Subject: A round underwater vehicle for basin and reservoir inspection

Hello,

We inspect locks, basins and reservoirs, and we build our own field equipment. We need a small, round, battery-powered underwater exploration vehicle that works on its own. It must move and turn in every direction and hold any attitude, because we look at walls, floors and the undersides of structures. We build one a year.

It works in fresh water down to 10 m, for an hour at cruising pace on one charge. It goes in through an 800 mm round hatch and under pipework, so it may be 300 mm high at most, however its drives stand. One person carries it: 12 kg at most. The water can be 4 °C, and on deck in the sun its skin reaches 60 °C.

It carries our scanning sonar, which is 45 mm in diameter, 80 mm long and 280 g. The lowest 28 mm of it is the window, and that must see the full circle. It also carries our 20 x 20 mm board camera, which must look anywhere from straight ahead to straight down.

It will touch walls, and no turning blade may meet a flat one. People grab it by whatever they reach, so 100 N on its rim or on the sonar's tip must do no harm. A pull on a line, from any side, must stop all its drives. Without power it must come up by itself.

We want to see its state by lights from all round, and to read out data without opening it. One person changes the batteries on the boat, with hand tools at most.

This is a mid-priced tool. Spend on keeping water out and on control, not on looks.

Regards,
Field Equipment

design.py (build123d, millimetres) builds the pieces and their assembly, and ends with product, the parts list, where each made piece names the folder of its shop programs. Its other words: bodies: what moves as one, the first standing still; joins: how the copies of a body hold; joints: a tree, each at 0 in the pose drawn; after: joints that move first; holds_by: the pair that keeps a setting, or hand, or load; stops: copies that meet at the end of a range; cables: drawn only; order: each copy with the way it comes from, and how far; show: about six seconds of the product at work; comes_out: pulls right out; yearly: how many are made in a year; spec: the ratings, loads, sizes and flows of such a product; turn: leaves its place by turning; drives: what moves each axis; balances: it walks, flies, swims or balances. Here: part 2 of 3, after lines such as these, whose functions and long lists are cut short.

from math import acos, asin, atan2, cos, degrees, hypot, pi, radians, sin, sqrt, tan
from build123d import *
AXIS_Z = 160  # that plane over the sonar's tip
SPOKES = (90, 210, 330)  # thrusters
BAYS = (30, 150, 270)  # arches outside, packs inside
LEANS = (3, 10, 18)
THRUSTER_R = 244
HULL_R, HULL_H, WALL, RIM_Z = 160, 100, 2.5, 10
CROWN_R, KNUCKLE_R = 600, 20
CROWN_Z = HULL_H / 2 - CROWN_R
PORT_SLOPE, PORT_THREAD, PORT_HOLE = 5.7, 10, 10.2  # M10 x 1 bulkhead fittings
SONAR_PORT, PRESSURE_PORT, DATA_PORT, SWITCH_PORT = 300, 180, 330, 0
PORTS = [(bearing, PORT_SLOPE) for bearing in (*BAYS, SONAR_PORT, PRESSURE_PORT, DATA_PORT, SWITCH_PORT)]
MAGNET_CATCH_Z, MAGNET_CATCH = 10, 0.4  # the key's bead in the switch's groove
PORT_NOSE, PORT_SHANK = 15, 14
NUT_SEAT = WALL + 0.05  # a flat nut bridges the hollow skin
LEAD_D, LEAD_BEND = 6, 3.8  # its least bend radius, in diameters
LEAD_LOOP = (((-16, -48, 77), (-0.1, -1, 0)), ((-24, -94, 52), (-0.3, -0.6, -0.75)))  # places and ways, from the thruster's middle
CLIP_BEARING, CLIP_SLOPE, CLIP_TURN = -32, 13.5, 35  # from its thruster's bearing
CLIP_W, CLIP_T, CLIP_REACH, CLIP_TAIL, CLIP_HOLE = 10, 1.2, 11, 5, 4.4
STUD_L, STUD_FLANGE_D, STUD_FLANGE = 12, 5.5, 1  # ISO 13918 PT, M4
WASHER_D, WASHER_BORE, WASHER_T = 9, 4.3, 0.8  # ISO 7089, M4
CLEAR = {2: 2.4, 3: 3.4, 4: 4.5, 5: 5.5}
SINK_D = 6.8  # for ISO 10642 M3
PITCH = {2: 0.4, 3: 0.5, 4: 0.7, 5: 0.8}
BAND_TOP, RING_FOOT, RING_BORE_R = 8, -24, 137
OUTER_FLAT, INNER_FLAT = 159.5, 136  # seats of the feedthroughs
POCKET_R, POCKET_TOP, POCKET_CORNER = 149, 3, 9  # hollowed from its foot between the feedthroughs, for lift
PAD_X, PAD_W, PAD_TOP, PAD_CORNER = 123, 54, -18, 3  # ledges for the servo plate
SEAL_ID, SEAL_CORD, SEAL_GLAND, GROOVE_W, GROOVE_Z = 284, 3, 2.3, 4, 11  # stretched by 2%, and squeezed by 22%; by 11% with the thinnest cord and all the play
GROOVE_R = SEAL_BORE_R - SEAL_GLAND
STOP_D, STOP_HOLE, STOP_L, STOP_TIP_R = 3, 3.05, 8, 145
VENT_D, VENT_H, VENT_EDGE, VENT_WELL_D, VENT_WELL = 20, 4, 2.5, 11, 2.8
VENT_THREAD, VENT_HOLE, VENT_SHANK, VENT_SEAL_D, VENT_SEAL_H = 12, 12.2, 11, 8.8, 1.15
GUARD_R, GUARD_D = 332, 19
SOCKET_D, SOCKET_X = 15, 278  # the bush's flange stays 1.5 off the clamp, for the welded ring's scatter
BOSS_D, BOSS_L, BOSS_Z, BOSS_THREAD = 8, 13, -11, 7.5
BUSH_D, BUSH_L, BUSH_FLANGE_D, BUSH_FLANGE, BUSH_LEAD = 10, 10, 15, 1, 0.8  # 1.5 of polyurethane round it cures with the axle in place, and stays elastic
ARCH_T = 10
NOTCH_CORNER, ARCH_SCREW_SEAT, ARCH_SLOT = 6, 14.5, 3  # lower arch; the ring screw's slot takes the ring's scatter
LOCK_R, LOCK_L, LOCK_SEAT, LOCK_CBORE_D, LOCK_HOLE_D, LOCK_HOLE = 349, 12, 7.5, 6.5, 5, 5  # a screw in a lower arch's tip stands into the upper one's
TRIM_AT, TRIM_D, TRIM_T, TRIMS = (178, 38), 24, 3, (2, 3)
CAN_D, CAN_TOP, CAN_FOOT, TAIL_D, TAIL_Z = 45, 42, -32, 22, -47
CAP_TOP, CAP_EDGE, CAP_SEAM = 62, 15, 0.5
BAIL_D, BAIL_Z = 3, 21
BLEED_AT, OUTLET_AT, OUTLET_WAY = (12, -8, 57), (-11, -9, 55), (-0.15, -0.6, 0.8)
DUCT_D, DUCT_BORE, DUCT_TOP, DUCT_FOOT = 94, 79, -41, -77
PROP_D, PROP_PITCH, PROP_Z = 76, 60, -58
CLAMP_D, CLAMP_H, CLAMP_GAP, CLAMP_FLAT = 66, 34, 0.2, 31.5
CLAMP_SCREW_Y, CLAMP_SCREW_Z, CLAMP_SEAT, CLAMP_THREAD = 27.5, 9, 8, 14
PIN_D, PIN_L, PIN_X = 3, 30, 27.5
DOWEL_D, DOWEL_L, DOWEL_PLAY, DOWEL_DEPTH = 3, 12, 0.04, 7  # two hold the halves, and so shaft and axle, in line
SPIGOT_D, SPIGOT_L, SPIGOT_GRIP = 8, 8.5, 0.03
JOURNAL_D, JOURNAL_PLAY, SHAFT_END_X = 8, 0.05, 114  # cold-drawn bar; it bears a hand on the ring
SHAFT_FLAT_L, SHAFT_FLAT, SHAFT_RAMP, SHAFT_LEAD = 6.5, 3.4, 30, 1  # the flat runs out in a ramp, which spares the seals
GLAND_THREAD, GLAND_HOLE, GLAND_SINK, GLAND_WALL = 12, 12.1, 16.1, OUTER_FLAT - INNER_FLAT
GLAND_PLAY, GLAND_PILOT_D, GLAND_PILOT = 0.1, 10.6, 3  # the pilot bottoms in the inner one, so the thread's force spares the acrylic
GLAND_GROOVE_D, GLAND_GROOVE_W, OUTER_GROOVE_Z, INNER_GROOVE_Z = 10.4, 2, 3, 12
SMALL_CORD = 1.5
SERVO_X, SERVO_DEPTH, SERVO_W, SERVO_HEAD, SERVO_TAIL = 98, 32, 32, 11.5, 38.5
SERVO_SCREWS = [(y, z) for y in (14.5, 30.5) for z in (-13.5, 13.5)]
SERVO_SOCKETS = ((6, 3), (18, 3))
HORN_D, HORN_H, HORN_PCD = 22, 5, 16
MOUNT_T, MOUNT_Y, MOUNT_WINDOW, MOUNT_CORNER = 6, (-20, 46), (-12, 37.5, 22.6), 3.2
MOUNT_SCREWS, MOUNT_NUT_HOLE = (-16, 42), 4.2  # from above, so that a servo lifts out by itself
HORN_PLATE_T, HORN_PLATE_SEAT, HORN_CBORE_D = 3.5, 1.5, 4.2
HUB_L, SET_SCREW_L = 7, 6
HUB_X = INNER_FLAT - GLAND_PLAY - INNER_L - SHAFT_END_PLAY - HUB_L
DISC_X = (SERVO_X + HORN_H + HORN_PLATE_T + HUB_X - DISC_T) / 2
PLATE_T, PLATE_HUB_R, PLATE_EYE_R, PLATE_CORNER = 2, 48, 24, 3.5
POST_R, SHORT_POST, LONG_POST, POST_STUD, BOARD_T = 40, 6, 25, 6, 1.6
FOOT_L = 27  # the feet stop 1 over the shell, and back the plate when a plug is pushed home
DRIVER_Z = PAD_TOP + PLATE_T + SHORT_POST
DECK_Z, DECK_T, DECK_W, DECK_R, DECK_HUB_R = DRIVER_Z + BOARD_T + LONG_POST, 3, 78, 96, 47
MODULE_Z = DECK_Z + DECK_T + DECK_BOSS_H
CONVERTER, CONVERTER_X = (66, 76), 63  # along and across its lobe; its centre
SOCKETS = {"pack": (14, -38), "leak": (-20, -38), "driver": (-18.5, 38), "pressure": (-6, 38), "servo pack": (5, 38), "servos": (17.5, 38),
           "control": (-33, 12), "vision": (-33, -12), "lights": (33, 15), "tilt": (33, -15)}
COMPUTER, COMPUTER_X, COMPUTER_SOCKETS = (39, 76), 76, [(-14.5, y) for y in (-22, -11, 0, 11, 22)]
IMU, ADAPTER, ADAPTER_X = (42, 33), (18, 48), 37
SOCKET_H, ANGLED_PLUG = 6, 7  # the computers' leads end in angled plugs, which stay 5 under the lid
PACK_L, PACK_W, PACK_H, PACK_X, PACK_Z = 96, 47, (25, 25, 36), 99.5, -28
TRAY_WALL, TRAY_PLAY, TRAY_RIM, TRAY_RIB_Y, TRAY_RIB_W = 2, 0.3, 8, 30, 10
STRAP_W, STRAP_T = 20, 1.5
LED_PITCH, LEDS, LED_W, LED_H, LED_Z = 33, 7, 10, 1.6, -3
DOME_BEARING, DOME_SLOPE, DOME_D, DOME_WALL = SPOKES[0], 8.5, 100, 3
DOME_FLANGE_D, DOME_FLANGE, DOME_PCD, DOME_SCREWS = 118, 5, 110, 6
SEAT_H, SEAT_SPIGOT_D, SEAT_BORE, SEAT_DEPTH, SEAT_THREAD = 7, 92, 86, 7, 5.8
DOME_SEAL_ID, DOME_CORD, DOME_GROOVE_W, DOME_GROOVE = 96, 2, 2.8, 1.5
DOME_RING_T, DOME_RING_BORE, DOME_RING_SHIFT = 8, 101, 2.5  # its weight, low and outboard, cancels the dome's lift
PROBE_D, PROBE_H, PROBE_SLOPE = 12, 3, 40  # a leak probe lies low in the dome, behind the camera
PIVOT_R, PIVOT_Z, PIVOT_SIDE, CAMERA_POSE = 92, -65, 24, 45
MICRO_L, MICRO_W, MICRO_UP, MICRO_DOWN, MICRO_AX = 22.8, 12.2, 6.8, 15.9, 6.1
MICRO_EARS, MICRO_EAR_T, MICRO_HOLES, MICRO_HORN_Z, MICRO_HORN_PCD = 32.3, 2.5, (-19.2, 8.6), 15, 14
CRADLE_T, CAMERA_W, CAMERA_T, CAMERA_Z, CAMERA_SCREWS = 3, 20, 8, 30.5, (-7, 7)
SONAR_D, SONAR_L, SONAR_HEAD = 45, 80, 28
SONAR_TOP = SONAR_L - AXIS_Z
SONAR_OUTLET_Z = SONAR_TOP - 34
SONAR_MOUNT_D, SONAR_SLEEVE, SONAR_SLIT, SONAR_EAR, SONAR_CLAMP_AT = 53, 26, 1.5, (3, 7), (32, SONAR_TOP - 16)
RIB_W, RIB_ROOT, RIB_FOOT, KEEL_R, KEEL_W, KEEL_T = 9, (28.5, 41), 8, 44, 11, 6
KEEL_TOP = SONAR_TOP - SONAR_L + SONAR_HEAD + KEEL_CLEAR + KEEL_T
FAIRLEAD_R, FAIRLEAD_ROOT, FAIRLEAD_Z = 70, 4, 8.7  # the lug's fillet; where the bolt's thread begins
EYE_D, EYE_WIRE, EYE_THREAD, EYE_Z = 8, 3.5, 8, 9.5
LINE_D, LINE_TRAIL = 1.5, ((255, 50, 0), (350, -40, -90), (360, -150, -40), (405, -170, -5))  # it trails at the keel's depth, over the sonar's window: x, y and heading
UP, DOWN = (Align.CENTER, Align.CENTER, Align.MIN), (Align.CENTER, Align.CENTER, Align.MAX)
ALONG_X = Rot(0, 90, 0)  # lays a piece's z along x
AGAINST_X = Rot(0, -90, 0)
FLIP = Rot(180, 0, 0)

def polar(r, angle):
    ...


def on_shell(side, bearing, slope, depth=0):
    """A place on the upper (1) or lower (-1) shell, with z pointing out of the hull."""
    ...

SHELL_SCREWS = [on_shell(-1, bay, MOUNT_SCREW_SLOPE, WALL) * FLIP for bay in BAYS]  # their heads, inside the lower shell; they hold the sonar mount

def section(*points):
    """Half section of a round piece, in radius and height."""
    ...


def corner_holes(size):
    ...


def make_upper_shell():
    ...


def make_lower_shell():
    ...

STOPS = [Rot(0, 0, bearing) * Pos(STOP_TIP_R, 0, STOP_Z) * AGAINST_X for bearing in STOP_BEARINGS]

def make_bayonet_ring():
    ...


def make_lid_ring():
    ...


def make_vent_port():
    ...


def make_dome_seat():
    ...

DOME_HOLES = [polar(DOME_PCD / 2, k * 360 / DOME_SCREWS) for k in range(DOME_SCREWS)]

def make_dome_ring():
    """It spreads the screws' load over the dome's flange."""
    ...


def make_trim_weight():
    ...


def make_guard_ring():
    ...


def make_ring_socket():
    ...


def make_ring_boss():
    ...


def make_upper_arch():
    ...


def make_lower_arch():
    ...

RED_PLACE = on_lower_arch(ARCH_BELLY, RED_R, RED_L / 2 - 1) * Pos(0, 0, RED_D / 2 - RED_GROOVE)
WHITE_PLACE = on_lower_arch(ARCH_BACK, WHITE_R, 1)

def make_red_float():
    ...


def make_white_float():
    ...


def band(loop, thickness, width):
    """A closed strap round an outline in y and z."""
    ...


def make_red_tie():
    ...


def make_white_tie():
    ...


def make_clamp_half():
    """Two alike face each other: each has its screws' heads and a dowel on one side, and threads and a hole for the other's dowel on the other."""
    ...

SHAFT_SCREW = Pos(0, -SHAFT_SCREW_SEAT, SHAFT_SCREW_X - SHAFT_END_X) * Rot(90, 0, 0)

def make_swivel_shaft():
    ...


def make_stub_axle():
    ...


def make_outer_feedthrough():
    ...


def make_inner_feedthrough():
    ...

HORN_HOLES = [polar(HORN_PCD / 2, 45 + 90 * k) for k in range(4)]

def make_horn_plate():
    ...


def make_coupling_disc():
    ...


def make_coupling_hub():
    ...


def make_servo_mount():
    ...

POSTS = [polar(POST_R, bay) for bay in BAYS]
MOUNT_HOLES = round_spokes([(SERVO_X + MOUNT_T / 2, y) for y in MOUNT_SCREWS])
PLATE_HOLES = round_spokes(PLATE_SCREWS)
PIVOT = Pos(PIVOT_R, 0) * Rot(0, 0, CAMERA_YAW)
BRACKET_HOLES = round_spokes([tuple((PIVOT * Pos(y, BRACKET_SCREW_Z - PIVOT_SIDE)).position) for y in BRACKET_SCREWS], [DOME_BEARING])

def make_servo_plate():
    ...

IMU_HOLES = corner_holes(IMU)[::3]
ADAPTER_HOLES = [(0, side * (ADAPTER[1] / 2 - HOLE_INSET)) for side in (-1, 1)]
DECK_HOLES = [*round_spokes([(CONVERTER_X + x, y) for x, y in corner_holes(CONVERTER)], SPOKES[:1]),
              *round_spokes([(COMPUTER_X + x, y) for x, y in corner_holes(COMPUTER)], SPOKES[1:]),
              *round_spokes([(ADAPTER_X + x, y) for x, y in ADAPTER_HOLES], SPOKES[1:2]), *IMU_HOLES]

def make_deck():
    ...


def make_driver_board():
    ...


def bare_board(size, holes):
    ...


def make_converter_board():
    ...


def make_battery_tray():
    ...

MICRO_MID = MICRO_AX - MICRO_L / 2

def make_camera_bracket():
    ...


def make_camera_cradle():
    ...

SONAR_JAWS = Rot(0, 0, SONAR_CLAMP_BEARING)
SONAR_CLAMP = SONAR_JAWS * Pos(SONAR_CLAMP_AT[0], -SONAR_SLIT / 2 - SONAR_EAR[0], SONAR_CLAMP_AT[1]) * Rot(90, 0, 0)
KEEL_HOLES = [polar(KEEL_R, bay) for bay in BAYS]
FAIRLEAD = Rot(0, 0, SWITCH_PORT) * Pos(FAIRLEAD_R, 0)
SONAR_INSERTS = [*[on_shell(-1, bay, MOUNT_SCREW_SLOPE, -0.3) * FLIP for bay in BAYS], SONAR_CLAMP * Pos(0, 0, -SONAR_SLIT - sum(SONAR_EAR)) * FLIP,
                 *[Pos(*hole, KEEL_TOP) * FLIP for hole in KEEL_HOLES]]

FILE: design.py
def make_sonar_mount():
    foot, top, floor = SONAR_TOP - SONAR_SLEEVE, WALL - HULL_H / 2, SONAR_TOP - 2
    with BuildPart() as mount:
        with Locations((0, 0, foot)):
            Cylinder(SONAR_MOUNT_D / 2, top - foot, align=UP)
        with Locations(SONAR_JAWS):
            with Locations((0, -SONAR_SLIT / 2 - SONAR_EAR[0], foot)):
                Box(SONAR_CLAMP_AT[0] + 5, SONAR_SLIT + sum(SONAR_EAR), 2 * (SONAR_CLAMP_AT[1] - foot), align=Align.MIN)  # ears
            with Locations((0, 0, floor)):
                Box(SONAR_MOUNT_D, SONAR_SLIT, SONAR_SLEEVE, align=(Align.MIN, Align.CENTER, Align.MAX), mode=Mode.SUBTRACT)
                Box(SONAR_MOUNT_D, SONAR_MOUNT_D, SONAR_SLIT, align=(Align.MIN, Align.CENTER, Align.MAX), mode=Mode.SUBTRACT)  # frees the jaws from the floor
        for bay in BAYS:
            with BuildSketch(Plane.XZ.rotated((0, 0, bay))):
                Polygon((SONAR_D / 2, top), (SONAR_D / 2, floor), (RIB_ROOT[0], floor), (KEEL_R - KEEL_W / 2, KEEL_TOP), (KEEL_R + KEEL_W / 2, KEEL_TOP),
                        (KEEL_R + KEEL_W / 2, KEEL_TOP + RIB_FOOT), (RIB_ROOT[1], floor), (RIB_ROOT[1], top), align=None)
            extrude(amount=RIB_W / 2, both=True)
        with Locations((0, 0, -CROWN_Z)):
            Sphere(CROWN_R, rotation=(90, 0, 0), mode=Mode.SUBTRACT)
        with Locations(Pos(0, 0, foot) * FLIP):
            CounterSinkHole(SONAR_D / 2, SONAR_D / 2 + 1, SONAR_SLEEVE, 90)
        with Locations(SONAR_CLAMP):
            Cylinder(CLEAR[3] / 2, 2 * SONAR_EAR[0] + SONAR_SLIT, mode=Mode.SUBTRACT)
        with Locations(*[place * Pos(0, 0, 1) for place in SONAR_INSERTS]):
            Cylinder(4 / 2, 8.5, align=DOWN, mode=Mode.SUBTRACT)
    return mount.part


def keel_outline():
    with BuildSketch() as outline:
        Circle(KEEL_R + KEEL_W / 2)
        with Locations(FAIRLEAD * Pos(-FAIRLEAD_R / 2, 0)):
            SlotCenterToCenter(FAIRLEAD_R, KEEL_W)
        fillet([v for v in outline.edges().filter_by(GeomType.LINE).vertices() if hypot(v.X, v.Y) < FAIRLEAD_R], FAIRLEAD_ROOT)
        Circle(KEEL_R - KEEL_W / 2, mode=Mode.SUBTRACT)
    return outline.sketch


def make_keel_ring():
    with BuildPart() as ring:
        extrude(keel_outline(), KEEL_T)
        with Locations(*[Pos(*hole) * FLIP for hole in KEEL_HOLES]):
            CounterSinkHole(CLEAR[3] / 2, SINK_D / 2, KEEL_T, 90)
        with Locations(FAIRLEAD):
            Hole(4 / 2)
    return ring.part


# ---------------------------------------------------------------- bought units

def make_thruster_motor():
    with BuildPart() as motor:
        revolve(section((0, CAN_TOP), (CAN_D / 2 - CAP_SEAM, CAN_TOP), (CAN_D / 2, CAN_TOP - CAP_SEAM), (CAN_D / 2, CAN_FOOT), (TAIL_D / 2, TAIL_Z), (3.05, TAIL_Z), (3.05, TAIL_Z + 14), (0, TAIL_Z + 14)), Axis.Z)
        with Locations(*[Rot(0, 0, a) * Pos(CAN_D / 2 - 2, 0, BAIL_Z) * ALONG_X for a in (0, 180)]):
            Cylinder(BAIL_D / 2 + 0.05, BAIL_D, align=UP, mode=Mode.SUBTRACT)
    return motor.part


OUTLET = Location(Plane(OUTLET_AT, z_dir=OUTLET_WAY))
BLEED = Location(Plane(BLEED_AT, z_dir=(0.4, -0.3, 1)))


def make_thruster_cap():
    with BuildPart() as cap:
        with Locations((0, 0, CAN_TOP)):
            Cylinder(CAN_D / 2, CAP_TOP - CAN_TOP, align=UP)
        fillet(cap.edges().group_by(Axis.Z)[-1], CAP_EDGE)
        chamfer(cap.edges().group_by(Axis.Z)[0], CAP_SEAM)
        with BuildSketch(Plane.XZ), Locations((0, CAN_TOP + 8.5)):
            SlotOverall(15, 13, rotation=90)
        extrude(amount=42)  # the maker's mounting lug
        with BuildSketch(Plane.XZ.offset(41)) as pad:
            Polygon((-17, CAN_TOP - 9), (17, CAN_TOP - 9), (0, CAN_TOP + 30), align=None)
            fillet(pad.vertices().sort_by(Axis.Y)[-1], 7)
            fillet(pad.vertices().group_by(Axis.Y)[0], 5)
        extrude(amount=12)
        with Locations(OUTLET):
            Cylinder(4.2, 10)
        with Locations(BLEED):
            Cylinder(4.5, 6)
    return cap.part


def make_bleed_screw():
    with BuildPart() as screw:
        Cylinder(3.5, 2.2, align=UP)
        fillet(screw.edges().group_by(Axis.Z)[-1], 1.2)
        with Locations((0, 0, 2.2)):
            Box(8, 1, 1.6, mode=Mode.SUBTRACT)
    return screw.part


def make_thruster_bail():
    x, top = (CAN_D + BAIL_D) / 2 + 0.05, CAP_TOP + BAIL_D / 2
    with BuildPart() as bail:
        with BuildLine() as wire:
            FilletPolyline((-x, 0, BAIL_Z - BAIL_D / 2), (-x, 0, top), (x, 0, top), (x, 0, BAIL_Z - BAIL_D / 2), radius=12)
        with BuildSketch(Plane.XY.offset(BAIL_Z - BAIL_D / 2)), Locations((-x, 0)):
            Circle(BAIL_D / 2)
        sweep(path=wire.line)
        with Locations(*[Rot(0, 0, a) * Pos(x, 0, BAIL_Z) * AGAINST_X for a in (0, 180)]):
            Cylinder(BAIL_D / 2 - 0.1, BAIL_D, align=UP)
    return bail.part


def make_thruster_duct():
    lip, throat = DUCT_D / 2, DUCT_BORE / 2
    with BuildPart() as duct:
        with BuildSketch(Plane.XZ):
            with BuildLine():
                ThreePointArc((lip, DUCT_TOP - 2), (lip - 2, DUCT_TOP), (lip - 4, DUCT_TOP - 1.5))
                ThreePointArc((lip - 4, DUCT_TOP - 1.5), (throat, PROP_Z), (throat + 1.5, DUCT_FOOT))
                Polyline((throat + 1.5, DUCT_FOOT), (throat + 4, DUCT_FOOT), (lip, DUCT_TOP - 2))
            make_face()
        revolve(axis=Axis.Z)
        revolve(section((CAN_D / 2, CAN_FOOT), (CAN_D / 2 + 3, CAN_FOOT), (CAN_D / 2 + 3, CAN_FOOT + 10), (CAN_D / 2, CAN_FOOT + 10)), Axis.Z)
        for k in range(4):
            with BuildSketch(Plane.XZ.rotated((0, 0, 45 + 90 * k))):
                Polygon((CAN_D / 2 + 1, CAN_FOOT + 9), (CAN_D / 2 + 1, CAN_FOOT + 1), (lip - 4, DUCT_TOP - 5), (lip - 1.5, DUCT_TOP - 5), (lip - 1.5, DUCT_TOP + 3), align=None)
            extrude(amount=2, both=True)
    return duct.part


def make_propeller():
    with BuildPart() as blade:
        for r, width, thick in ((6, 16, 3.5), (18, 26, 3), (30, 26, 2.2), (PROP_D / 2 - 0.8, 14, 1.4)):
            with BuildSketch(Plane.YZ.offset(r)):
                with BuildLine() as foil:
                    ThreePointArc((-width / 2, 0.25), (0, thick / 2), (width / 2, 0.25))
                    ThreePointArc((-width / 2, -0.25), (0, -thick / 2), (width / 2, -0.25))
                    Line((-width / 2, -0.25), (-width / 2, 0.25))
                    Line((width / 2, -0.25), (width / 2, 0.25))
                make_face(foil.line.rotate(Axis.Z, degrees(atan2(PROP_PITCH, 2 * pi * r))).edges())
        loft()
    with BuildPart() as propeller:
        revolve(section((0, TAIL_Z + 13), (3, TAIL_Z + 13), (3, TAIL_Z - 0.5), (TAIL_D / 2, TAIL_Z - 0.5), (TAIL_D / 2 - 1, PROP_Z - 9), (4, DUCT_FOOT + 2), (0, DUCT_FOOT + 1)), Axis.Z)
        with Locations((0, 0, PROP_Z)), PolarLocations(0, 2):
            add(blade.part)
    return propeller.part


def make_servo_case():
    """x is the output axis; the rails' front face lies on x = 0."""
    with BuildPart() as case:
        with Locations((0, -SERVO_HEAD, 0)):
            Box(SERVO_DEPTH, SERVO_HEAD + SERVO_TAIL, SERVO_W, align=(Align.MAX, Align.MIN, Align.CENTER))
        chamfer(case.edges().filter_by(Axis.X).group_by(Axis.Y)[0], 5)
        with Locations((0, 24.5, 0)):
            Box(3, 24, 20, align=(Align.MIN, Align.CENTER, Align.CENTER))  # gear cover
        with Locations((-SERVO_DEPTH, 13, 0)):
            Box(3, 46, 20, align=(Align.MAX, Align.CENTER, Align.CENTER))  # rear cover
        with Locations(*[(-SERVO_DEPTH - 3, y, z) for y, z in SERVO_SOCKETS]):
            Box(6, 9, 5, mode=Mode.SUBTRACT)  # the two bus sockets
        with Locations(ALONG_X):
            Hole(4.05, 8)
        with Locations(*[Pos(0, y, z) * ALONG_X for y, z in SERVO_SCREWS]):
            Hole(2 / 2, 5)
    return case.part


def make_servo_horn():
    with BuildPart() as horn:
        revolve(section((0, -7.5), (4, -7.5), (4, 0.3), (HORN_D / 2, 0.3), (HORN_D / 2, HORN_H), (3, HORN_H), (3, HORN_H - 1), (0, HORN_H - 1)), Axis.Z)
        with Locations(*HORN_HOLES):
            Hole(2 / 2)
    return horn.part


def make_micro_case():
    with BuildPart() as case:
        with Locations((MICRO_MID, 0, MICRO_UP)):
            Box(MICRO_L, MICRO_W, MICRO_UP + MICRO_DOWN, align=DOWN)
        fillet(case.edges().filter_by(Axis.Z), 0.6)
        with Locations((MICRO_MID, 0)):
            Box(MICRO_EARS, MICRO_W, MICRO_EAR_T, align=UP)
        with Locations(*[(x, 0) for x in MICRO_HOLES]):
            Hole(2.3 / 2)
        with Locations((0, 0, MICRO_UP)):
            Cylinder(5.8, 4, align=UP)
            with Locations((-6.6, 0)):
                Cylinder(2.8, 4, align=UP)
        with Locations((0, 0, MICRO_UP + 4)):
            Hole(2.45, 5)
    return case.part


def make_micro_output():
    """Spline and two-armed horn."""
    with BuildPart() as output:
        revolve(section((0, MICRO_UP - 0.5), (2.4, MICRO_UP - 0.5), (2.4, MICRO_UP + 4.5), (3.6, MICRO_UP + 4.5), (3.6, MICRO_HORN_Z), (0, MICRO_HORN_Z)), Axis.Z)
        with BuildSketch(Plane.XY.offset(MICRO_UP + 4.5)):
            SlotCenterToCenter(MICRO_HORN_PCD, 5, rotation=90)
        extrude(amount=MICRO_HORN_Z - MICRO_UP - 4.5)
        with Locations((0, -MICRO_HORN_PCD / 2), (0, MICRO_HORN_PCD / 2)):
            Hole(2 / 2)
    return output.part


def make_camera():
    with BuildPart() as camera:
        Box(CAMERA_T, CAMERA_W, CAMERA_W, align=(Align.MAX, Align.CENTER, Align.CENTER))
        with Locations(ALONG_X):
            Cylinder(6, 10, align=UP)
            with Locations((0, 0, 10)):
                Cylinder(7, 4, align=UP)
                with Locations((0, 0, 4)):
                    Hole(4.5, 1)
        with Locations(*[Pos(-CAMERA_T, 0, z) * AGAINST_X for z in CAMERA_SCREWS]):
            Hole(2 / 2, 4)
    return camera.part


def make_dome():
    with BuildPart() as dome:
        Sphere(DOME_D / 2, arc_size1=0, align=None)
        Cylinder(DOME_FLANGE_D / 2, DOME_FLANGE, align=UP)
        Sphere(DOME_D / 2 - DOME_WALL, mode=Mode.SUBTRACT)
        with PolarLocations(DOME_PCD / 2, DOME_SCREWS):
            Hole(CLEAR[3] / 2)
    return dome.part


SONAR_OUTLET = Rot(0, 0, SONAR_PORT) * Pos(SONAR_D / 2 + 6, 0, SONAR_OUTLET_Z - SONAR_TOP) * ALONG_X


def make_sonar_body():
    with BuildPart() as sonar:
        Cylinder(SONAR_D / 2, SONAR_L - SONAR_HEAD, align=DOWN)
        chamfer(sonar.edges().group_by(Axis.Z)[-1], 1)
        with Locations((0, 0, SONAR_HEAD - SONAR_L)):
            Cylinder(3.05, 12, align=UP, mode=Mode.SUBTRACT)
        with Locations(SONAR_OUTLET):
            Cylinder(4, 8, align=DOWN)
    return sonar.part


def make_sonar_boot():
    """Oil fills it, and the transducer turns inside."""
    with BuildPart() as boot:
        with Locations((0, 0, SONAR_HEAD - SONAR_L)):
            Cylinder(SONAR_D / 2, SONAR_HEAD, align=DOWN)
            fillet(boot.edges().group_by(Axis.Z)[0], 8)
            Hole(SONAR_D / 2 - 4, SONAR_HEAD - 4)
    return boot.part


def make_sonar_transducer():
    with BuildPart() as transducer:
        with Locations((0, 0, SONAR_HEAD - SONAR_L - 0.3)):
            Cylinder(3, 12, align=UP)
            Box(12, 32, SONAR_HEAD - 5, align=DOWN)
    return transducer.part


def bulkhead(nose_d):
    """An M10 x 1 bulkhead body that seats on z = 0, with a groove for its O-ring."""
    with BuildPart() as body:
        with BuildSketch():
            RegularPolygon(8, 6, major_radius=False)
        extrude(amount=6)
        revolve(section((PORT_THREAD / 2, 0), (PORT_THREAD / 2 + 2, 0), (PORT_THREAD / 2 + 2, 1.1), (PORT_THREAD / 2, 1.1)), Axis.Z, mode=Mode.SUBTRACT)
        Cylinder(PORT_THREAD / 2, PORT_SHANK, align=DOWN)
        with Locations((0, 0, 6)):
            Cylinder(nose_d / 2, PORT_NOSE - 6, align=UP)
    return body.part


def make_penetrator():
    return bulkhead(11)


def make_pressure_sensor():
    with BuildPart() as sensor:
        add(bulkhead(13))
        with Locations((0, 0, PORT_NOSE)):
            Hole(3, 4)
    return sensor.part


def make_data_socket():
    """It is drawn with its sealing cap on."""
    with BuildPart() as socket:
        add(bulkhead(10))
        with Locations((0, 0, 7)):
            Cylinder(14 / 2, PORT_NOSE, align=UP)
        chamfer(socket.edges().group_by(Axis.Z)[-1], 1)
    return socket.part


def make_kill_switch():
    with BuildPart() as switch:
        add(bulkhead(10))
        chamfer(switch.edges().group_by(Axis.Z)[-1], 1)
        revolve(section((5, MAGNET_CATCH_Z - 1), (5 - MAGNET_CATCH - 0.1, MAGNET_CATCH_Z), (5, MAGNET_CATCH_Z + 1)), Axis.Z, mode=Mode.SUBTRACT)
    return switch.part


KEY_EYE, KEY_EYE_D = 9, 9


def make_magnet_key():
    """A soft cap with a magnet potted in, and an eye for the safety line."""
    bead = MAGNET_CATCH_Z - PORT_NOSE
    with BuildPart() as key:
        revolve(section((0, 0), (5.1, 0), (5.1, bead + 1), (5 - MAGNET_CATCH, bead), (5.1, bead - 1), (5.1, -8), (7, -8), (7, 4), (6, 5), (0, 5)), Axis.Z)
        with BuildSketch(Plane.YZ), Locations((0, KEY_EYE)):
            SlotCenterPoint((0, -2), (0, 0), KEY_EYE_D)
            Circle(2, mode=Mode.SUBTRACT)
        extrude(amount=1.5, both=True)
    return key.part


def make_relief_valve():
    """Its M5 body seats on the port's O-ring, and screws out for the vacuum test and for opening."""
    return socket_screw([*shank(5, 10), (2.5, 0), (4.75, 0), (4.75, 1.2), (4.25, 1.7), (0, 1.7)], 3, 1.7, 1.5)


def make_leak_probe():
    with BuildPart() as probe:
        Cylinder(PROBE_D / 2, PROBE_H, align=UP)
    return probe.part


def make_pack(height):
    with BuildPart() as pack:
        Box(PACK_W, PACK_L, height, align=UP)
        fillet(pack.edges().filter_by(Axis.Z), 3)
    return pack.part


def make_strap(height):
    with BuildSketch() as loop:
        with Locations((0, -TRAY_WALL)):
            Rectangle(PACK_W, height + TRAY_WALL, align=(Align.CENTER, Align.MIN))
    return band(loop.sketch, STRAP_T, STRAP_W)


def module(size, holes, parts):
    """A bought board with its larger parts: x, y, length, width, height."""
    with BuildPart() as board:
        add(bare_board(size, holes))
        for x, y, length, width, height in parts:
            with Locations((x, y, BOARD_T)):
                Box(length, width, height, align=UP)
    return board.part


def make_computer():
    """The module lies along its carrier's outer edge, the sockets with their angled plugs along the inner one."""
    return module(COMPUTER, corner_holes(COMPUTER), [(8, 0, 17, 58, 5), *[(x, y, 8, *size) for x, y in COMPUTER_SOCKETS for size in ((9, SOCKET_H), (8, SOCKET_H + ANGLED_PLUG))]])


def make_imu():
    return module(IMU, IMU_HOLES, [(0, 0, 12, 12, 2), (0, -12.5, 9, 8, 4), (-13, 7, 12, 15, 2.5)])


def make_bus_adapter():
    return module(ADAPTER, ADAPTER_HOLES, [(5, 0, 8, 8, SOCKET_H + ANGLED_PLUG), (-4, -10, 9, 9, 7), (-4, 0, 6, 6, 4), (-4, 10, 9, 9, 7)])


LED_ARC = degrees(LEDS * LED_PITCH / POCKET_R)


def make_led_strip():
    """Its LEDs face the clear band, and are bonded to it with clear sealant."""
    with BuildPart() as strip:
        with BuildSketch(Plane.XZ.rotated((0, 0, -LED_ARC / 2))), Locations((POCKET_R - LED_H, 0)):
            Rectangle(0.6, LED_W, align=(Align.MAX, Align.CENTER))
        revolve(axis=Axis.Z, revolution_arc=LED_ARC)
        with PolarLocations(POCKET_R - 0.03, LEDS, -LED_ARC * (LEDS - 1) / LEDS / 2, LED_ARC):
            Box(LED_H + 0.1, 5, 5, align=(Align.MAX, Align.CENTER, Align.CENTER))
    return strip.part


# ---------------------------------------------------------------- standard parts

def socket_screw(profile, key, top, depth):
    with BuildPart() as screw:
        revolve(section(*profile), Axis.Z)
        with BuildSketch(Plane.XY.offset(top)):
            RegularPolygon(key / 2, 6, major_radius=False)
        extrude(amount=-depth, mode=Mode.SUBTRACT)
    return screw.part


def shank(d, length):
    return [(0, -length), (0.38 * d, -length), (d / 2, 0.12 * d - length)]


def make_cap_screw(d, length):
    head, key = {2: (3.8, 1.5), 3: (5.5, 2.5), 4: (7, 3), 5: (8.5, 4)}[d]
    return socket_screw([*shank(d, length), (d / 2, 0), (head / 2, 0), (head / 2, 0.9 * d), (head / 2 - 0.1 * d, d), (0, d)], key, d, 0.55 * d)


def make_sunk_screw(length):
    return socket_screw([*shank(3, length), (1.5, -1.86), (3.36, 0), (0, 0)], 2, 0, 1.3)


def make_set_screw():
    return socket_screw([*shank(4, SET_SCREW_L), (2, 0), (0, 0)], 2, 0, 2.3)


def make_axle_bush():
    with BuildPart() as bush:
        with Locations((0, 0, BUSH_FLANGE - BUSH_L)):
            Cylinder(BUSH_D / 2, BUSH_L, align=UP)
        chamfer(bush.edges().filter_by(GeomType.CIRCLE).sort_by(Axis.Z)[0], BUSH_LEAD, BUSH_LEAD * tan(radians(30)), reference=bush.faces().filter_by(GeomType.CYLINDER)[0])
        Cylinder(BUSH_FLANGE_D / 2, BUSH_FLANGE, align=UP)
        Cylinder(JOURNAL_D / 2, 3 * BUSH_L, mode=Mode.SUBTRACT)
        rims = bush.edges().filter_by(GeomType.CIRCLE).group_by(Axis.Z)[-1].sort_by(SortBy.RADIUS)
        chamfer(rims[0], 0.3 * BUSH_FLANGE)
        fillet(rims[-1], 0.2 * BUSH_FLANGE)
    return bush.part


def make_broaching_nut():
    with BuildPart() as nut:
        Cylinder(5.6 / 2, 1.5, align=UP)
        Cylinder(MOUNT_NUT_HOLE / 2, 1.5, align=DOWN)
        Hole(3 / 2)
    return nut.part


def make_tapping_screw(d, length, head, height):
    with BuildPart() as screw:
        revolve(section((0, -length), (0.1 * d, -length), (d / 2, 0.8 * d - length), (d / 2, 0), (head / 2, 0), (head / 2, 0.58 * height), (head / 3, height), (0, height)), Axis.Z)
        with Locations((0, 0, height)), PolarLocations(0, 2, 0, 180):
            Box(head / 2, 0.2 * d, height, mode=Mode.SUBTRACT)
    return screw.part


def make_nut(d, flats, height):
    with BuildPart() as nut:
        with BuildSketch():
            RegularPolygon(flats / 2, 6, major_radius=False)
        extrude(amount=height)
        revolve(section((d / 2, 0), (flats / 2, 0), (0.6 * flats, 0.06 * flats), (0.6 * flats, height - 0.06 * flats), (flats / 2, height), (d / 2, height)), Axis.Z, mode=Mode.INTERSECT)
    return nut.part


def make_lock_nut():
    """M4, with its nylon ring in the collar."""
    with BuildPart() as nut:
        add(make_nut(4, 7, 3.2))
        Cylinder(6.8 / 2, 5, align=UP)
        fillet(nut.edges().group_by(Axis.Z)[-1], 0.8)
        Hole(4 / 2)
    return nut.part


def make_washer():
    with BuildPart() as washer:
        Cylinder(WASHER_D / 2, WASHER_T, align=UP)
        Hole(WASHER_BORE / 2)
    return washer.part


def make_weld_stud():
    with BuildPart() as stud:
        Cylinder(4 / 2, STUD_L, align=UP)
        chamfer(stud.edges().group_by(Axis.Z)[-1], 0.4)
        Cylinder(STUD_FLANGE_D / 2, STUD_FLANGE, align=UP)
    return stud.part


def make_lead_clip():
    """Its two legs are drawn shut on the stud; the lead lies along y."""
    with BuildPart() as clip:
        with BuildSketch(Plane.XZ):
            with Locations((-CLIP_TAIL, 0)):
                Rectangle(CLIP_TAIL + CLIP_REACH, 2 * CLIP_T, align=Align.MIN)
            with Locations((CLIP_REACH, LEAD_D / 2 + CLIP_T)):
                Circle(LEAD_D / 2 + CLIP_T)
                Circle(LEAD_D / 2, mode=Mode.SUBTRACT)
        extrude(amount=CLIP_W / 2, both=True)
        fillet(clip.edges().filter_by(Axis.Z).group_by(Axis.X)[0], 0.4 * CLIP_W)
        Hole(CLIP_HOLE / 2)
    return clip.part


def make_eye_bolt():
    """The line runs through it along x."""
    with BuildPart() as bolt:
        revolve(section(*shank(4, EYE_THREAD), (2, EYE_Z - (EYE_D + EYE_WIRE) / 2), (0, EYE_Z - (EYE_D + EYE_WIRE) / 2)), Axis.Z)
        with Locations(Pos(0, 0, EYE_Z) * ALONG_X):
            Torus((EYE_D + EYE_WIRE) / 2, EYE_WIRE / 2)
    return bolt.part


def make_pin(d, length):
    with BuildPart() as pin:
        Cylinder(d / 2, length, align=UP)
        chamfer(pin.edges().filter_by(GeomType.CIRCLE), 0.3)
    return pin.part


def make_spring_pin():
    with BuildPart() as pin:
        Cylinder(PIN_D / 2, PIN_L, align=UP)
        chamfer(pin.edges().filter_by(GeomType.CIRCLE), 0.6, 0.3)
        Hole(PIN_D / 2 - 0.6)
        Box(0.36, PIN_D, PIN_L, align=(Align.CENTER, Align.MAX, Align.MIN), mode=Mode.SUBTRACT)
    return pin.part


def make_o_ring(bore, cord):
    with BuildPart() as ring:
        Torus((bore + cord) / 2, cord / 2)
    return ring.part


def make_insert():
    with BuildPart() as insert:
        Cylinder(4 / 2, 6, align=DOWN)
        Hole(3 / 2)
    return insert.part


def make_post(length):
    with BuildPart() as post:
        with BuildSketch():
            RegularPolygon(5.5 / 2, 6, major_radius=False)
        extrude(amount=length)
        Cylinder(3 / 2, POST_STUD, align=DOWN)
        with Locations((0, 0, length)):
            Hole(3 / 2, min(length - 1, 6))
    return post.part


def make_foot():
    with BuildPart() as foot:
        with BuildSketch():
            RegularPolygon(5.5 / 2, 6, major_radius=False)
        extrude(amount=-FOOT_L)
        with Locations(Pos(), Pos(0, 0, -FOOT_L) * FLIP):
            Hole(3 / 2, POST_STUD)
    return foot.part


# ---------------------------------------------------------------- places

HULL = Pos(0, 0, AXIS_Z)
SPOKE = [HULL * Rot(0, 0, bearing) for bearing in SPOKES]
BAY = [HULL * Rot(0, 0, bearing) for bearing in BAYS]
SWIVEL = [spoke * Rot(lean, 0, 0) for spoke, lean in zip(SPOKE, LEANS)]
THRUSTER = [swivel * Pos(THRUSTER_R, 0) for swivel in SWIVEL]
HALVES = [thruster * Rot(0, 0, turn) for thruster in THRUSTER for turn in (180, 0)]  # inner, outer
HORN, DISC, HUB = ([swivel * Pos(x, 0) * ALONG_X for swivel in SWIVEL] for x in (SERVO_X + HORN_H, DISC_X, HUB_X))
MOUNT = [spoke * Location(Plane.YZ.offset(SERVO_X)) for spoke in SPOKE]
OUTER = [spoke * Pos(OUTER_FLAT, 0) * ALONG_X for spoke in SPOKE]
INNER = [spoke * Pos(INNER_FLAT - GLAND_PLAY, 0) * AGAINST_X for spoke in SPOKE]
PORT = [HULL * on_shell(-1, *port) for port in PORTS]
MAGNET_KEY = PORT[6] * Pos(0, 0, PORT_NOSE)
KEEL = HULL * Pos(0, 0, KEEL_TOP - KEEL_T)
EYE_BOLT = KEEL * FAIRLEAD * Pos(0, 0, FAIRLEAD_Z)
STUD = [spoke * on_shell(-1, CLIP_BEARING, CLIP_SLOPE) * Rot(0, 0, CLIP_TURN) for spoke in SPOKE]
CLIP = [stud * Pos(0, 0, STUD_FLANGE + WASHER_T) for stud in STUD]
SHAFT = [swivel * Pos(SHAFT_END_X, 0) * ALONG_X for swivel in SWIVEL]
VENT = HULL * on_shell(1, 0, 0)
SEAT = HULL * on_shell(-1, DOME_BEARING, DOME_SLOPE)
PROBES = [HULL * on_shell(-1, 0, 0, NUT_SEAT) * FLIP, SEAT * Pos(0, 0, SEAT_H) * Rot(0, PROBE_SLOPE, 0) * Pos(0, 0, sqrt((DOME_D / 2 - DOME_WALL) ** 2 - (PROBE_D / 2) ** 2)) * FLIP]
TRIM = [bay * Rot(-90, 0, 0) * Pos(*TRIM_AT, ARCH_T / 2) for bay in BAY]
LOCK = BAY[2] * Pos(LOCK_R, 0, -LOCK_SEAT) * FLIP
TILT = SPOKE[0] * PIVOT * Location(Plane((0, -PIVOT_SIDE, PIVOT_Z), x_dir=(0, 0, -1), z_dir=(0, 1, 0)))
CRADLE = TILT * Rot(0, 0, CAMERA_POSE - 90)
SONAR = HULL * Pos(0, 0, SONAR_TOP)
PACK = [bay * Pos(PACK_X, 0, PACK_Z) for bay in BAY]
PLATE_TOP = HULL * Pos(0, 0, PAD_TOP + PLATE_T)
CONVERTER_AT = SPOKE[0] * Pos(CONVERTER_X, 0, MODULE_Z)
COMPUTER_AT = [spoke * Pos(COMPUTER_X, 0, MODULE_Z) for spoke in SPOKE[1:]]
ADAPTER_AT = SPOKE[1] * Pos(ADAPTER_X, 0, MODULE_Z)
IMU_AT = HULL * Pos(0, 0, MODULE_Z)

if __name__ == "__main__":
    upper_arch, lower_arch, ring_socket, ring_boss, axle_bush = make_upper_arch(), make_lower_arch(), make_ring_socket(), make_ring_boss(), make_axle_bush()
    red_float, white_float, red_tie, white_tie = make_red_float(), make_white_float(), make_red_tie(), make_white_tie()

    clamp_half, swivel_shaft, stub_axle = make_clamp_half(), make_swivel_shaft(), make_stub_axle()
    outer_feedthrough, inner_feedthrough, stop_pin = make_outer_feedthrough(), make_inner_feedthrough(), make_pin(STOP_D, STOP_L)
    horn_plate, coupling_disc, coupling_hub = make_horn_plate(), make_coupling_disc(), make_coupling_hub()
    servo_mount, servo_case, servo_horn, mount_nut = make_servo_mount(), make_servo_case(), make_servo_horn(), make_broaching_nut()
    dowel, trim_weight, leak_probe = make_pin(DOWEL_D, DOWEL_L), make_trim_weight(), make_leak_probe()
    motor, cap, bleed_screw, bail, duct, propeller = make_thruster_motor(), make_thruster_cap(), make_bleed_screw(), make_thruster_bail(), make_thruster_duct(), make_propeller()
    battery_tray, low_strap, led_strip, computer, penetrator = make_battery_tray(), make_strap(PACK_H[0]), make_led_strip(), make_computer(), make_penetrator()
    weld_stud, lead_clip, washer, lock_nut = make_weld_stud(), make_lead_clip(), make_washer(), make_lock_nut()
    m2x6, m2x10, m4x10, m4x20, m5x16 = (make_cap_screw(*size) for size in ((2, 6), (2, 10), (4, 10), (4, 20), (5, 16)))
    m3x8, m3x10, m3x18, m3x40 = (make_cap_screw(3, length) for length in (8, 10, 18, 40))
    sunk_screw, keel_screw, set_screw = make_sunk_screw(8), make_sunk_screw(12), make_set_screw()
    ear_screw, board_screw, bracket_screw = make_tapping_screw(2.2, 6.5, 4.2, 1.8), make_tapping_screw(3, 8, 5.7, 2.5), make_tapping_screw(2.9, 9.5, 5.5, 2.4)
    cross_pin, insert, port_nut, foot, short_post, long_post = make_spring_pin(), make_insert(), make_nut(PORT_THREAD, 16, 5), make_foot(), make_post(SHORT_POST), make_post(LONG_POST)
    shaft_seal, gland_seal, port_seal = make_o_ring(JOURNAL_D, SMALL_CORD), make_o_ring(GLAND_THREAD, SMALL_CORD), make_o_ring(PORT_THREAD, SMALL_CORD)
    sunk = Pos(0, 0, (6.72 - SINK_D) / 2)  # a head seats just under the countersink's rim

    assembly = Compound(children=[
        HULL * make_lower_shell(),  # Lower shell-1
        HULL * make_bayonet_ring(),  # Bayonet ring-1
        *[HULL * place * stop_pin for place in STOPS],  # Stop pin
        HULL * Pos(0, 0, GROOVE_Z + GROOVE_W / 2) * make_o_ring(2 * GROOVE_R, SEAL_CORD),  # Main O-ring-1
        HULL * make_upper_shell(),  # Upper shell-1
        HULL * make_lid_ring(),  # Lid ring-1
        VENT * make_vent_port(),  # Vent port-1
        VENT * Pos(0, 0, -NUT_SEAT) * FLIP * make_nut(VENT_THREAD, 18, 6),  # Vent nut-1
        VENT * Pos(0, 0, VENT_H - VENT_WELL - VENT_SEAL_H / 2) * make_o_ring(5, SMALL_CORD),  # Vent O-ring-1
        VENT * Pos(0, 0, VENT_H - VENT_WELL) * make_relief_valve(),  # Relief valve-1
        *[bay * Rot(90, 0, 0) * upper_arch for bay in BAY],  # Upper arch
        *[bay * Rot(-90, 0, 0) * lower_arch for bay in BAY],  # Lower arch
        *[HULL * place * sunk * sunk_screw for place in SHELL_SCREWS],  # Shell screw
        *[place * weld_stud for place in STUD],  # Clip stud
        *[place * lead_clip for place in CLIP],  # Lead clip
        *[place * Pos(0, 0, z) * washer for z in (-WASHER_T, 2 * CLIP_T) for place in CLIP],  # Clip washer
        *[place * Pos(0, 0, 2 * CLIP_T + WASHER_T) * lock_nut for place in CLIP],  # Clip nut
        HULL * make_guard_ring(),  # Guard ring-1
        *[spoke * Pos(SOCKET_X, 0) * ALONG_X * ring_socket for spoke in SPOKE],  # Ring socket
        *[spoke * Pos(SOCKET_X, 0) * AGAINST_X * axle_bush for spoke in SPOKE],  # Axle bush
        *[bay * Pos(GUARD_R, 0, BOSS_Z) * FLIP * ring_boss for bay in BAY],  # Ring boss
        *[bay * Pos(GUARD_R, 0, -ARCH_SCREW_SEAT) * FLIP * m4x10 for bay in BAY],  # Ring screw
        LOCK * make_cap_screw(3, LOCK_L),  # Lock screw-1
        *[place * Pos(0, 0, k * TRIM_T) * trim_weight for place, count in zip(TRIM, TRIMS) for k in range(count)],  # Trim weight
        *[place * Pos(0, 0, count * TRIM_T) * m5x16 for place, count in zip(TRIM, TRIMS)],  # Trim screw
        *[bay * RED_PLACE * red_float for bay in BAY],  # Red float
        *[bay * RED_PLACE * red_tie for bay in BAY],  # Red float tie
        *[bay * WHITE_PLACE * white_float for bay in BAY],  # White float
        *[bay * WHITE_PLACE * white_tie for bay in BAY],  # White float tie
        *[place * motor for place in THRUSTER],  # Thruster motor
        *[place * cap for place in THRUSTER],  # Thruster cap
        *[place * BLEED * Pos(0, 0, 3) * bleed_screw for place in THRUSTER],  # Thruster bleed plug
        *[place * bail for place in THRUSTER],  # Thruster bail
        *[place * duct for place in THRUSTER],  # Thruster duct
        *[place * propeller for place in THRUSTER],  # Propeller
        *[place * clamp_half for place in HALVES],  # Clamp half
        *[place * Pos(CLAMP_SEAT, CLAMP_SCREW_Y, z) * ALONG_X * m4x20 for place in HALVES for z in (-CLAMP_SCREW_Z, CLAMP_SCREW_Z)],  # Clamp screw
        *[place * Pos(-DOWEL_L / 2, CLAMP_SCREW_Y) * ALONG_X * dowel for place in HALVES],  # Clamp dowel
        *[place * Pos(PIN_X, 0, -PIN_L / 2) * cross_pin for place in HALVES],  # Cross pin
        *[place * swivel_shaft for place in SHAFT],  # Swivel shaft
        *[place * SHAFT_SCREW * m4x10 for place in SHAFT],  # Shaft screw
        *[place * Pos(CLAMP_FLAT - SPIGOT_L, 0) * ALONG_X * stub_axle for place in THRUSTER],  # Stub axle
        *[place * outer_feedthrough for place in OUTER],  # Outer feedthrough
        *[place * inner_feedthrough for place in INNER],  # Inner feedthrough
        *[place * Pos(0, 0, OUTER_GROOVE_Z) * shaft_seal for place in OUTER],  # Shaft O-ring
        *[place * Pos(0, 0, INNER_GROOVE_Z) * shaft_seal for place in INNER],  # Shaft O-ring
        *[place * Pos(0, 0, -0.65) * gland_seal for place in INNER],  # Feedthrough O-ring
        *[place * coupling_hub for place in HUB],  # Coupling hub
        *[place * coupling_disc for place in DISC],  # Coupling disc
        *[place * horn_plate for place in HORN],  # Horn plate
        *[place * Pos(*hole, HORN_PLATE_SEAT) * m2x6 for place in HORN for hole in HORN_HOLES],  # Horn screw
        *[place * Pos(-SHAFT_FLAT - SET_SCREW_L, 0, HUB_L / 2) * AGAINST_X * set_screw for place in HUB],  # Hub set screw
        *[spoke * Pos(SERVO_X, 0) * servo_case for spoke in SPOKE],  # Swivel servo
        *[place * Pos(0, 0, -HORN_H) * servo_horn for place in HORN],  # Swivel servo horn
        *[place * servo_mount for place in MOUNT],  # Servo mount
        *[place * Pos(*hole, MOUNT_T) * m2x10 for place in MOUNT for hole in SERVO_SCREWS],  # Servo screw
        HULL * Pos(0, 0, PAD_TOP) * make_servo_plate(),  # Servo plate-1
        *[HULL * Pos(*hole, PAD_TOP) * FLIP * mount_nut for hole in MOUNT_HOLES],  # Mount nut
        *[PLATE_TOP * Pos(*hole, SERVO_W) * m3x40 for hole in MOUNT_HOLES],  # Mount screw
        *[PLATE_TOP * Pos(*hole) * m3x8 for hole in PLATE_HOLES],  # Plate screw
        *[PLATE_TOP * Pos(*post) * short_post for post in POSTS],  # Short standoff
        *[HULL * Pos(*post, PAD_TOP) * foot for post in POSTS],  # Foot standoff
        HULL * Pos(0, 0, DRIVER_Z) * make_driver_board(),  # Driver board-1
        *[HULL * Pos(*post, DRIVER_Z + BOARD_T) * long_post for post in POSTS],  # Long standoff
        HULL * Pos(0, 0, DECK_Z) * make_deck(),  # Deck-1
        *[HULL * Pos(*post, DECK_Z + DECK_T) * m3x8 for post in POSTS],  # Deck screw
        *[HULL * Pos(*hole, MODULE_Z + BOARD_T) * board_screw for hole in DECK_HOLES],  # Board screw
        CONVERTER_AT * make_converter_board(),  # Converter board-1
        *[place * computer for place in COMPUTER_AT],  # Computer
        ADAPTER_AT * make_bus_adapter(),  # Bus adapter-1
        IMU_AT * make_imu(),  # Inertial unit-1
        *[bay * battery_tray for bay in BAY],  # Battery tray
        PACK[0] * make_pack(PACK_H[0]),  # Electronics battery-1
        PACK[1] * make_pack(PACK_H[1]),  # Servo battery-1
        PACK[2] * make_pack(PACK_H[2]),  # Thruster battery-1
        *[place * Rot(0, 0, 90) * low_strap for place in PACK[:2]],  # Short strap
        PACK[2] * Rot(0, 0, 90) * make_strap(PACK_H[2]),  # Long strap-1
        *[bay * Pos(0, 0, LED_Z) * led_strip for bay in BAY],  # LED strip
        *[place * penetrator for place in PORT[:4]],  # Cable penetrator
        PORT[4] * make_pressure_sensor(),  # Pressure sensor-1
        PORT[5] * make_data_socket(),  # Data socket-1
        PORT[6] * make_kill_switch(),  # Kill switch-1
        MAGNET_KEY * make_magnet_key(),  # Magnet key-1
        *[place * Pos(0, 0, 0.55) * port_seal for place in PORT],  # Port O-ring
        *[place * Pos(0, 0, -NUT_SEAT) * FLIP * port_nut for place in PORT],  # Port nut
        *[place * leak_probe for place in PROBES],  # Leak probe
        SEAT * make_dome_seat(),  # Dome seat-1
        SEAT * Pos(0, 0, SEAT_H - DOME_GROOVE / 2) * make_o_ring(DOME_SEAL_ID, DOME_CORD),  # Dome O-ring-1
        SEAT * Pos(0, 0, SEAT_H) * make_dome(),  # Camera dome-1
        SEAT * Pos(0, 0, SEAT_H + DOME_FLANGE) * make_dome_ring(),  # Dome ring-1
        *[SEAT * Pos(*hole, SEAT_H + DOME_FLANGE + DOME_RING_T) * m3x18 for hole in DOME_HOLES],  # Dome screw
        TILT * make_camera_bracket(),  # Camera bracket-1
        *[PLATE_TOP * Pos(*hole) * bracket_screw for hole in BRACKET_HOLES],  # Bracket screw
        TILT * make_micro_case(),  # Camera servo-1
        *[TILT * Pos(x, 0, MICRO_EAR_T) * ear_screw for x in MICRO_HOLES],  # Ear screw
        CRADLE * make_micro_output(),  # Camera servo horn-1
        CRADLE * make_camera_cradle(),  # Camera cradle-1
        *[CRADLE * Pos(0, side * MICRO_HORN_PCD / 2, MICRO_HORN_Z + CRADLE_T) * m2x6 for side in (-1, 1)],  # Camera screw
        *[CRADLE * Pos(-CAMERA_T - CRADLE_T, 0, CAMERA_Z + z) * AGAINST_X * m2x6 for z in CAMERA_SCREWS],  # Camera screw
        CRADLE * Pos(0, 0, CAMERA_Z) * make_camera(),  # Camera-1
        HULL * make_sonar_mount(),  # Sonar mount-1
        *[HULL * place * insert for place in SONAR_INSERTS],  # Insert
        HULL * SONAR_CLAMP * m3x10,  # Sonar clamp screw-1
        SONAR * make_sonar_body(),  # Sonar-1
        SONAR * make_sonar_boot(),  # Sonar boot-1
        SONAR * make_sonar_transducer(),  # Sonar transducer-1
        KEEL * make_keel_ring(),  # Keel ring-1
        *[KEEL * Pos(*hole) * FLIP * sunk * keel_screw for hole in KEEL_HOLES],  # Keel screw
        EYE_BOLT * make_eye_bolt(),  # Fairlead-1
        KEEL * FAIRLEAD * Pos(0, 0, KEEL_T) * make_nut(4, 7, 2.2),  # Fairlead nut-1
    ])

# ---------------------------------------------------------------- product

def at(place, x=0, y=0, z=0):
    return [round(v, 3) for v in (place * Pos(x, y, z)).position]


def way(place, x=0, y=0, z=1):
    return [round(v, 5) for v in ((place * Pos(x, y, z)).position - place.position).normalized()]


def copies(name, first=1, last=None):
    return [f"{name}-{k}" for k in range(first, (last or first) + 1)]


def share(name, k, each):
    """The copies of a piece that belong to the k-th of several like units."""
    return copies(name, k * each + 1, (k + 1) * each)


def thread(male, d, place, start, end, pitch=None):
    return {"male": male, "d": d, "pitch": pitch or PITCH[d], "from": at(place, z=start), "to": at(place, z=end)}


def made(folder, material, finish, threads=()):
    return {"folder": folder, "material": material, "finish": finish, **({"threads": list(threads)} if threads else {})}


def bought(name, material, finish, grams, threads=(), **more):
    return {"bought": name, "material": material, "finish": finish, "grams": grams, **({"threads": list(threads)} if threads else {}), **more}


def stainless(name, finish="stainless steel"):
    return {"bought": name, "material": "stainless steel 316", "finish": finish}


def o_ring(bore, cord):
    return {"bought": f"ORING {bore}x{cord}", "material": "rubber NBR", "finish": "black rubber"}


def post(length, grams):
    return bought(f"brass hexagon spacer M3, {length} long with a stud of {POST_STUD}", "brass", "brass", grams,
                  [thread(True, 3, Pos(), 0, -POST_STUD), thread(False, 3, Pos(), length, length - min(length - 1, 6))])


def cable(d, finish, *corners, bend=3.3, moving=("hull", 0)):
    """A cable from corner to corner, bent round each at so many diameters. moving: the body that carries its first points, and their number."""
    corners = [Vector(corner) for corner in corners]
    ways = [(b - a).normalized() for a, b in zip(corners, corners[1:])]
    points = [(corners[0], ways[0])]
    for corner, before, after in zip(corners[1:], ways, ways[1:]):
        reach = bend * d * tan(radians(before.get_angle(after)) / 2)
        points += [(corner - before * reach, before), (corner + after * reach, after)]
    points = [p for p, following in zip(points, points[1:] + [(corners[-1], 0)]) if p is points[0] or (following[0] - p[0]).dot(p[1]) > 1] + [(corners[-1], ways[-1])]
    return {"d": d, "finish": finish, "through": [[moving[0] if k < moving[1] else "hull", at(Pos(p)), way(Pos(), *along)] for k, (p, along) in enumerate(points)]}


def wires(d, colours, across, *corners):
    """The cores of a lead, side by side along the way across."""
    shifts = [Vector(across).normalized() * (k - (len(colours) - 1) / 2) * (d + 0.1) for k in range(len(colours))]
    return [cable(d, f"{colour} plastic", *[Vector(corner) + shift for corner in corners]) for colour, shift in zip(colours, shifts)]


def thruster_cable(k):
    """From a thruster's cap a free loop of about 250 arcs round its clockwise side to the clip; from there the lead lies fast, as far as its penetrator.
    Cap and clip are never more than 175 apart. Over the whole swivel the loop's own stiffness keeps it 39 off the duct and 59 off its mouth, in bends of 30 or more."""
    port, outlet, seat = PORT[k], THRUSTER[k] * OUTLET, CLIP[k] * Pos(CLIP_REACH, 0, LEAD_D / 2 + CLIP_T)
    loop = [(at(outlet, z=5), way(outlet)), *[(at(THRUSTER[k], *point), way(THRUSTER[k], *along)) for point, along in LEAD_LOOP]]
    fast = cable(LEAD_D, "black rubber", at(seat, y=CLIP_W), at(seat, y=-22), at(SPOKE[k], 74, -76, -88), at(port, z=PORT_NOSE + 33), at(port, z=PORT_NOSE), bend=LEAD_BEND)
    return {**fast, "through": [[f"thruster {k + 1}", *point] for point in loop] + fast["through"]}


def safety_line():
    """Down the key's axis, through the fairlead and out past the guard ring; 20 N from any side draw the key. It is braided polyester, which sinks, and hangs 120 or more from the ducts' mouths."""
    led = cable(LINE_D, "red plastic", at(MAGNET_KEY, z=KEY_EYE + KEY_EYE_D / 2), at(EYE_BOLT, -EYE_WIRE - LINE_D, 0, EYE_Z), at(EYE_BOLT, EYE_D, 0, EYE_Z))
    return {**led, "through": led["through"] + [["hull", at(KEEL, x, y, KEEL_T), way(Rot(0, 0, heading), *X)] for x, y, heading in LINE_TRAIL]}


def from_port(k, bay, y):
    """Corners from a bulkhead's inner end, out past the driver board's edge."""
    return [at(PORT[k], z=-PORT_SHANK), at(PORT[k], z=-PORT_SHANK - 6.5), at(BAY[bay], 66, y, -19)]


def to_driver(bay, plug, height):
    return [at(BAY[bay], *plug, height), at(BAY[bay], *plug, DRIVER_Z + BOARD_T)]


def to_converter(name, lead=10, plug=4):
    """Corners into a socket's mouth, as far as the contacts in its plug."""
    x, y = SOCKETS[name]
    out = (0, lead * y / abs(y)) if abs(y) == CONVERTER[1] / 2 else (lead * x / abs(x), 0)
    return [at(CONVERTER_AT, x + out[0], y + out[1], BOARD_T + 2.5), at(CONVERTER_AT, x - out[0] * plug / lead, y - out[1] * plug / lead, BOARD_T + 2.5)]


SOCKET_Z, PLUG_Z = MODULE_Z + BOARD_T + 2.5, MODULE_Z + BOARD_T + SOCKET_H + ANGLED_PLUG / 2


def to_computer(k, socket, lead=12):
    """Corners into an angled plug, from the hull's middle."""
    x, y = COMPUTER_SOCKETS[socket]
    return [at(SPOKE[k + 1], COMPUTER_X + x - 4 - back, y, PLUG_Z) for back in (lead, 0)]


def to_servo(k, socket):
    return [at(SPOKE[k], SERVO_X - SERVO_DEPTH - x, *SERVO_SOCKETS[socket]) for x in (16.3, 0)]


def to_strip(spoke, side):
    """Corners into the ring's hollow, to the end of the LED strip on that side of a feedthrough."""
    return [at(spoke, 124, side * 36, LED_Z), at(spoke, *polar(POCKET_R - LED_H - 1.2, side * (61 - LED_ARC / 2)), LED_Z)]


def from_pack(k, x, y, height):
    return [at(BAY[k], x, y, PACK_Z + PACK_H[k]), at(BAY[k], x, y, height)]


def put(names, direction=(0, 0, 1), travel=60):
    return {"put": [names] if isinstance(names, str) else list(names), "from": list(direction), "travel": travel}


def each(names, places, travel, direction=(0, 0, 1)):
    """One step a copy, each along the z of its own place."""
    return [put(name, way(place, *direction), travel) for name, place in zip(names, places)]


def laid(names, how):
    return {"put": names, "in_place": how}


THRUSTER_UNIT = "sealed thruster with brushed DC motor, duct and 76 mm propeller, 19 V 80 W, 21.6 N, 150 m, SeaBotix BTD150 type"
SERVO_UNIT = "serial bus servo actuator, 254:1 gears, potentiometer, 7 to 10 V 0.9 A, 1.6 N m, Dynamixel AX-12 type"
MICRO_UNIT = "hobby servo micro 9 g with horn and potentiometer, 5 V, 0.15 N m"
SONAR_UNIT = "miniature scanning sonar with geared stepper motor and index encoder, 7 to 24 V 2.5 W, 360 degrees"
PROTECTED = "with protection board and thermistor"
PORT_THREADS = [thread(True, PORT_THREAD, Pos(), 0, -PORT_SHANK, 1)]
ALUMINIUM, ANODISED, STEEL = "aluminium 6061-T6", "anodised aluminium", "stainless steel 316"
SHELL, BRONZE = "aluminium 5052-H32", "phosphor bronze"
THRUSTER_PARTS = ("Thruster motor", "Thruster cap", "Thruster bleed plug", "Thruster bail", "Thruster duct")
X, Y, Z, BACK = (1, 0, 0), (0, 1, 0), (0, 0, 1), (-1, 0, 0)
POWER, SERVO_BUS, PULSES = ("red", "black"), ("black", "red", "grey"), ("brown", "red", "orange")
THREE = range(3)


def servo_steps(k):
    out = way(SPOKE[k], *X)
    return {"group": f"servo {k + 1}", "steps": [
        {"put": [f"Swivel servo-{k + 1}", f"Swivel servo horn-{k + 1}"]}, put(f"Servo mount-{k + 1}", out, 20), put(share("Servo screw", k, 4), out, 20),
        put(f"Horn plate-{k + 1}", out, 20), put(share("Horn screw", k, 4), out, 20), put(f"Coupling disc-{k + 1}", out, 10)]}


def thruster_steps(k):
    inner, outer = share("Clamp half", k, 2)
    out, back = way(SPOKE[k], *X), way(SPOKE[k], *BACK)
    return {"group": f"thruster {k + 1}", "steps": [
        {"put": [inner]}, put(f"Swivel shaft-{k + 1}", back, 20), put(f"Cross pin-{2 * k + 1}", way(SWIVEL[k]), 40), put(f"Shaft screw-{k + 1}", way(SHAFT[k] * SHAFT_SCREW), 15),
        put(f"Clamp dowel-{2 * k + 1}", out, 15), put([f"{name}-{k + 1}" for name in (*THRUSTER_PARTS, "Propeller")], out, 60),
        {"group": f"outer half {k + 1}", "steps": [{"put": [outer]}, put(f"Clamp dowel-{2 * k + 2}", back, 15)]}, put(f"@outer half {k + 1}", out, 40),
        put(share("Clamp screw", 2 * k, 2), back, 30), put(share("Clamp screw", 2 * k + 1, 2), out, 30)]}


def gland_steps(k):
    """Each feedthrough takes its shaft seal aside; the outer one is packed with grease."""
    out, back = way(OUTER[k]), way(INNER[k])
    return [{"group": f"outer feedthrough {k + 1}", "steps": [{"put": [f"Outer feedthrough-{k + 1}"]}, put(f"Shaft O-ring-{k + 1}", out, 15)]},
            put(f"@outer feedthrough {k + 1}", out, 40), put(f"Feedthrough O-ring-{k + 1}", back, 15),
            {"group": f"inner feedthrough {k + 1}", "steps": [{"put": [f"Inner feedthrough-{k + 1}"]}, put(f"Shaft O-ring-{k + 4}", back, 10)]},
            put(f"@inner feedthrough {k + 1}", back, 15)]


BULKHEADS = [*copies("Cable penetrator", 1, 4), "Pressure sensor-1", "Data socket-1", "Kill switch-1"]
LOCK_FREE, LOCK_OUT = (round(360 * travel / PITCH[3]) for travel in (LOCK_HOLE, LOCK_L))  # the screw is clear of the upper arch, and off its thread
MODULES = ["Converter board-1", "Computer-1", "Computer-2", "Bus adapter-1", "Inertial unit-1"]

product = {
    "name": "Autonomous underwater vehicle",
    "yearly": 1,
    "pieces": {
        "Lower shell": made("lower_shell", SHELL, "#1c1b1a paint"),
        "Upper shell": made("upper_shell", SHELL, "#1c1b1a paint"),
        "Bayonet ring": made("bayonet_ring", "acrylic", "clear", [thread(False, 3, Pos(*hole), PAD_TOP, RING_FOOT) for hole in PLATE_HOLES]),
        "Lid ring": made("lid_ring", "acrylic", "clear"),
        "Vent port": made("vent_port", ALUMINIUM, "black anodised aluminium"),
        "Dome seat": made("dome_seat", ALUMINIUM, "black anodised aluminium"),
        "Dome ring": made("dome_ring", STEEL, "stainless steel"),
        "Upper arch": made("upper_arch", ALUMINIUM, ANODISED),
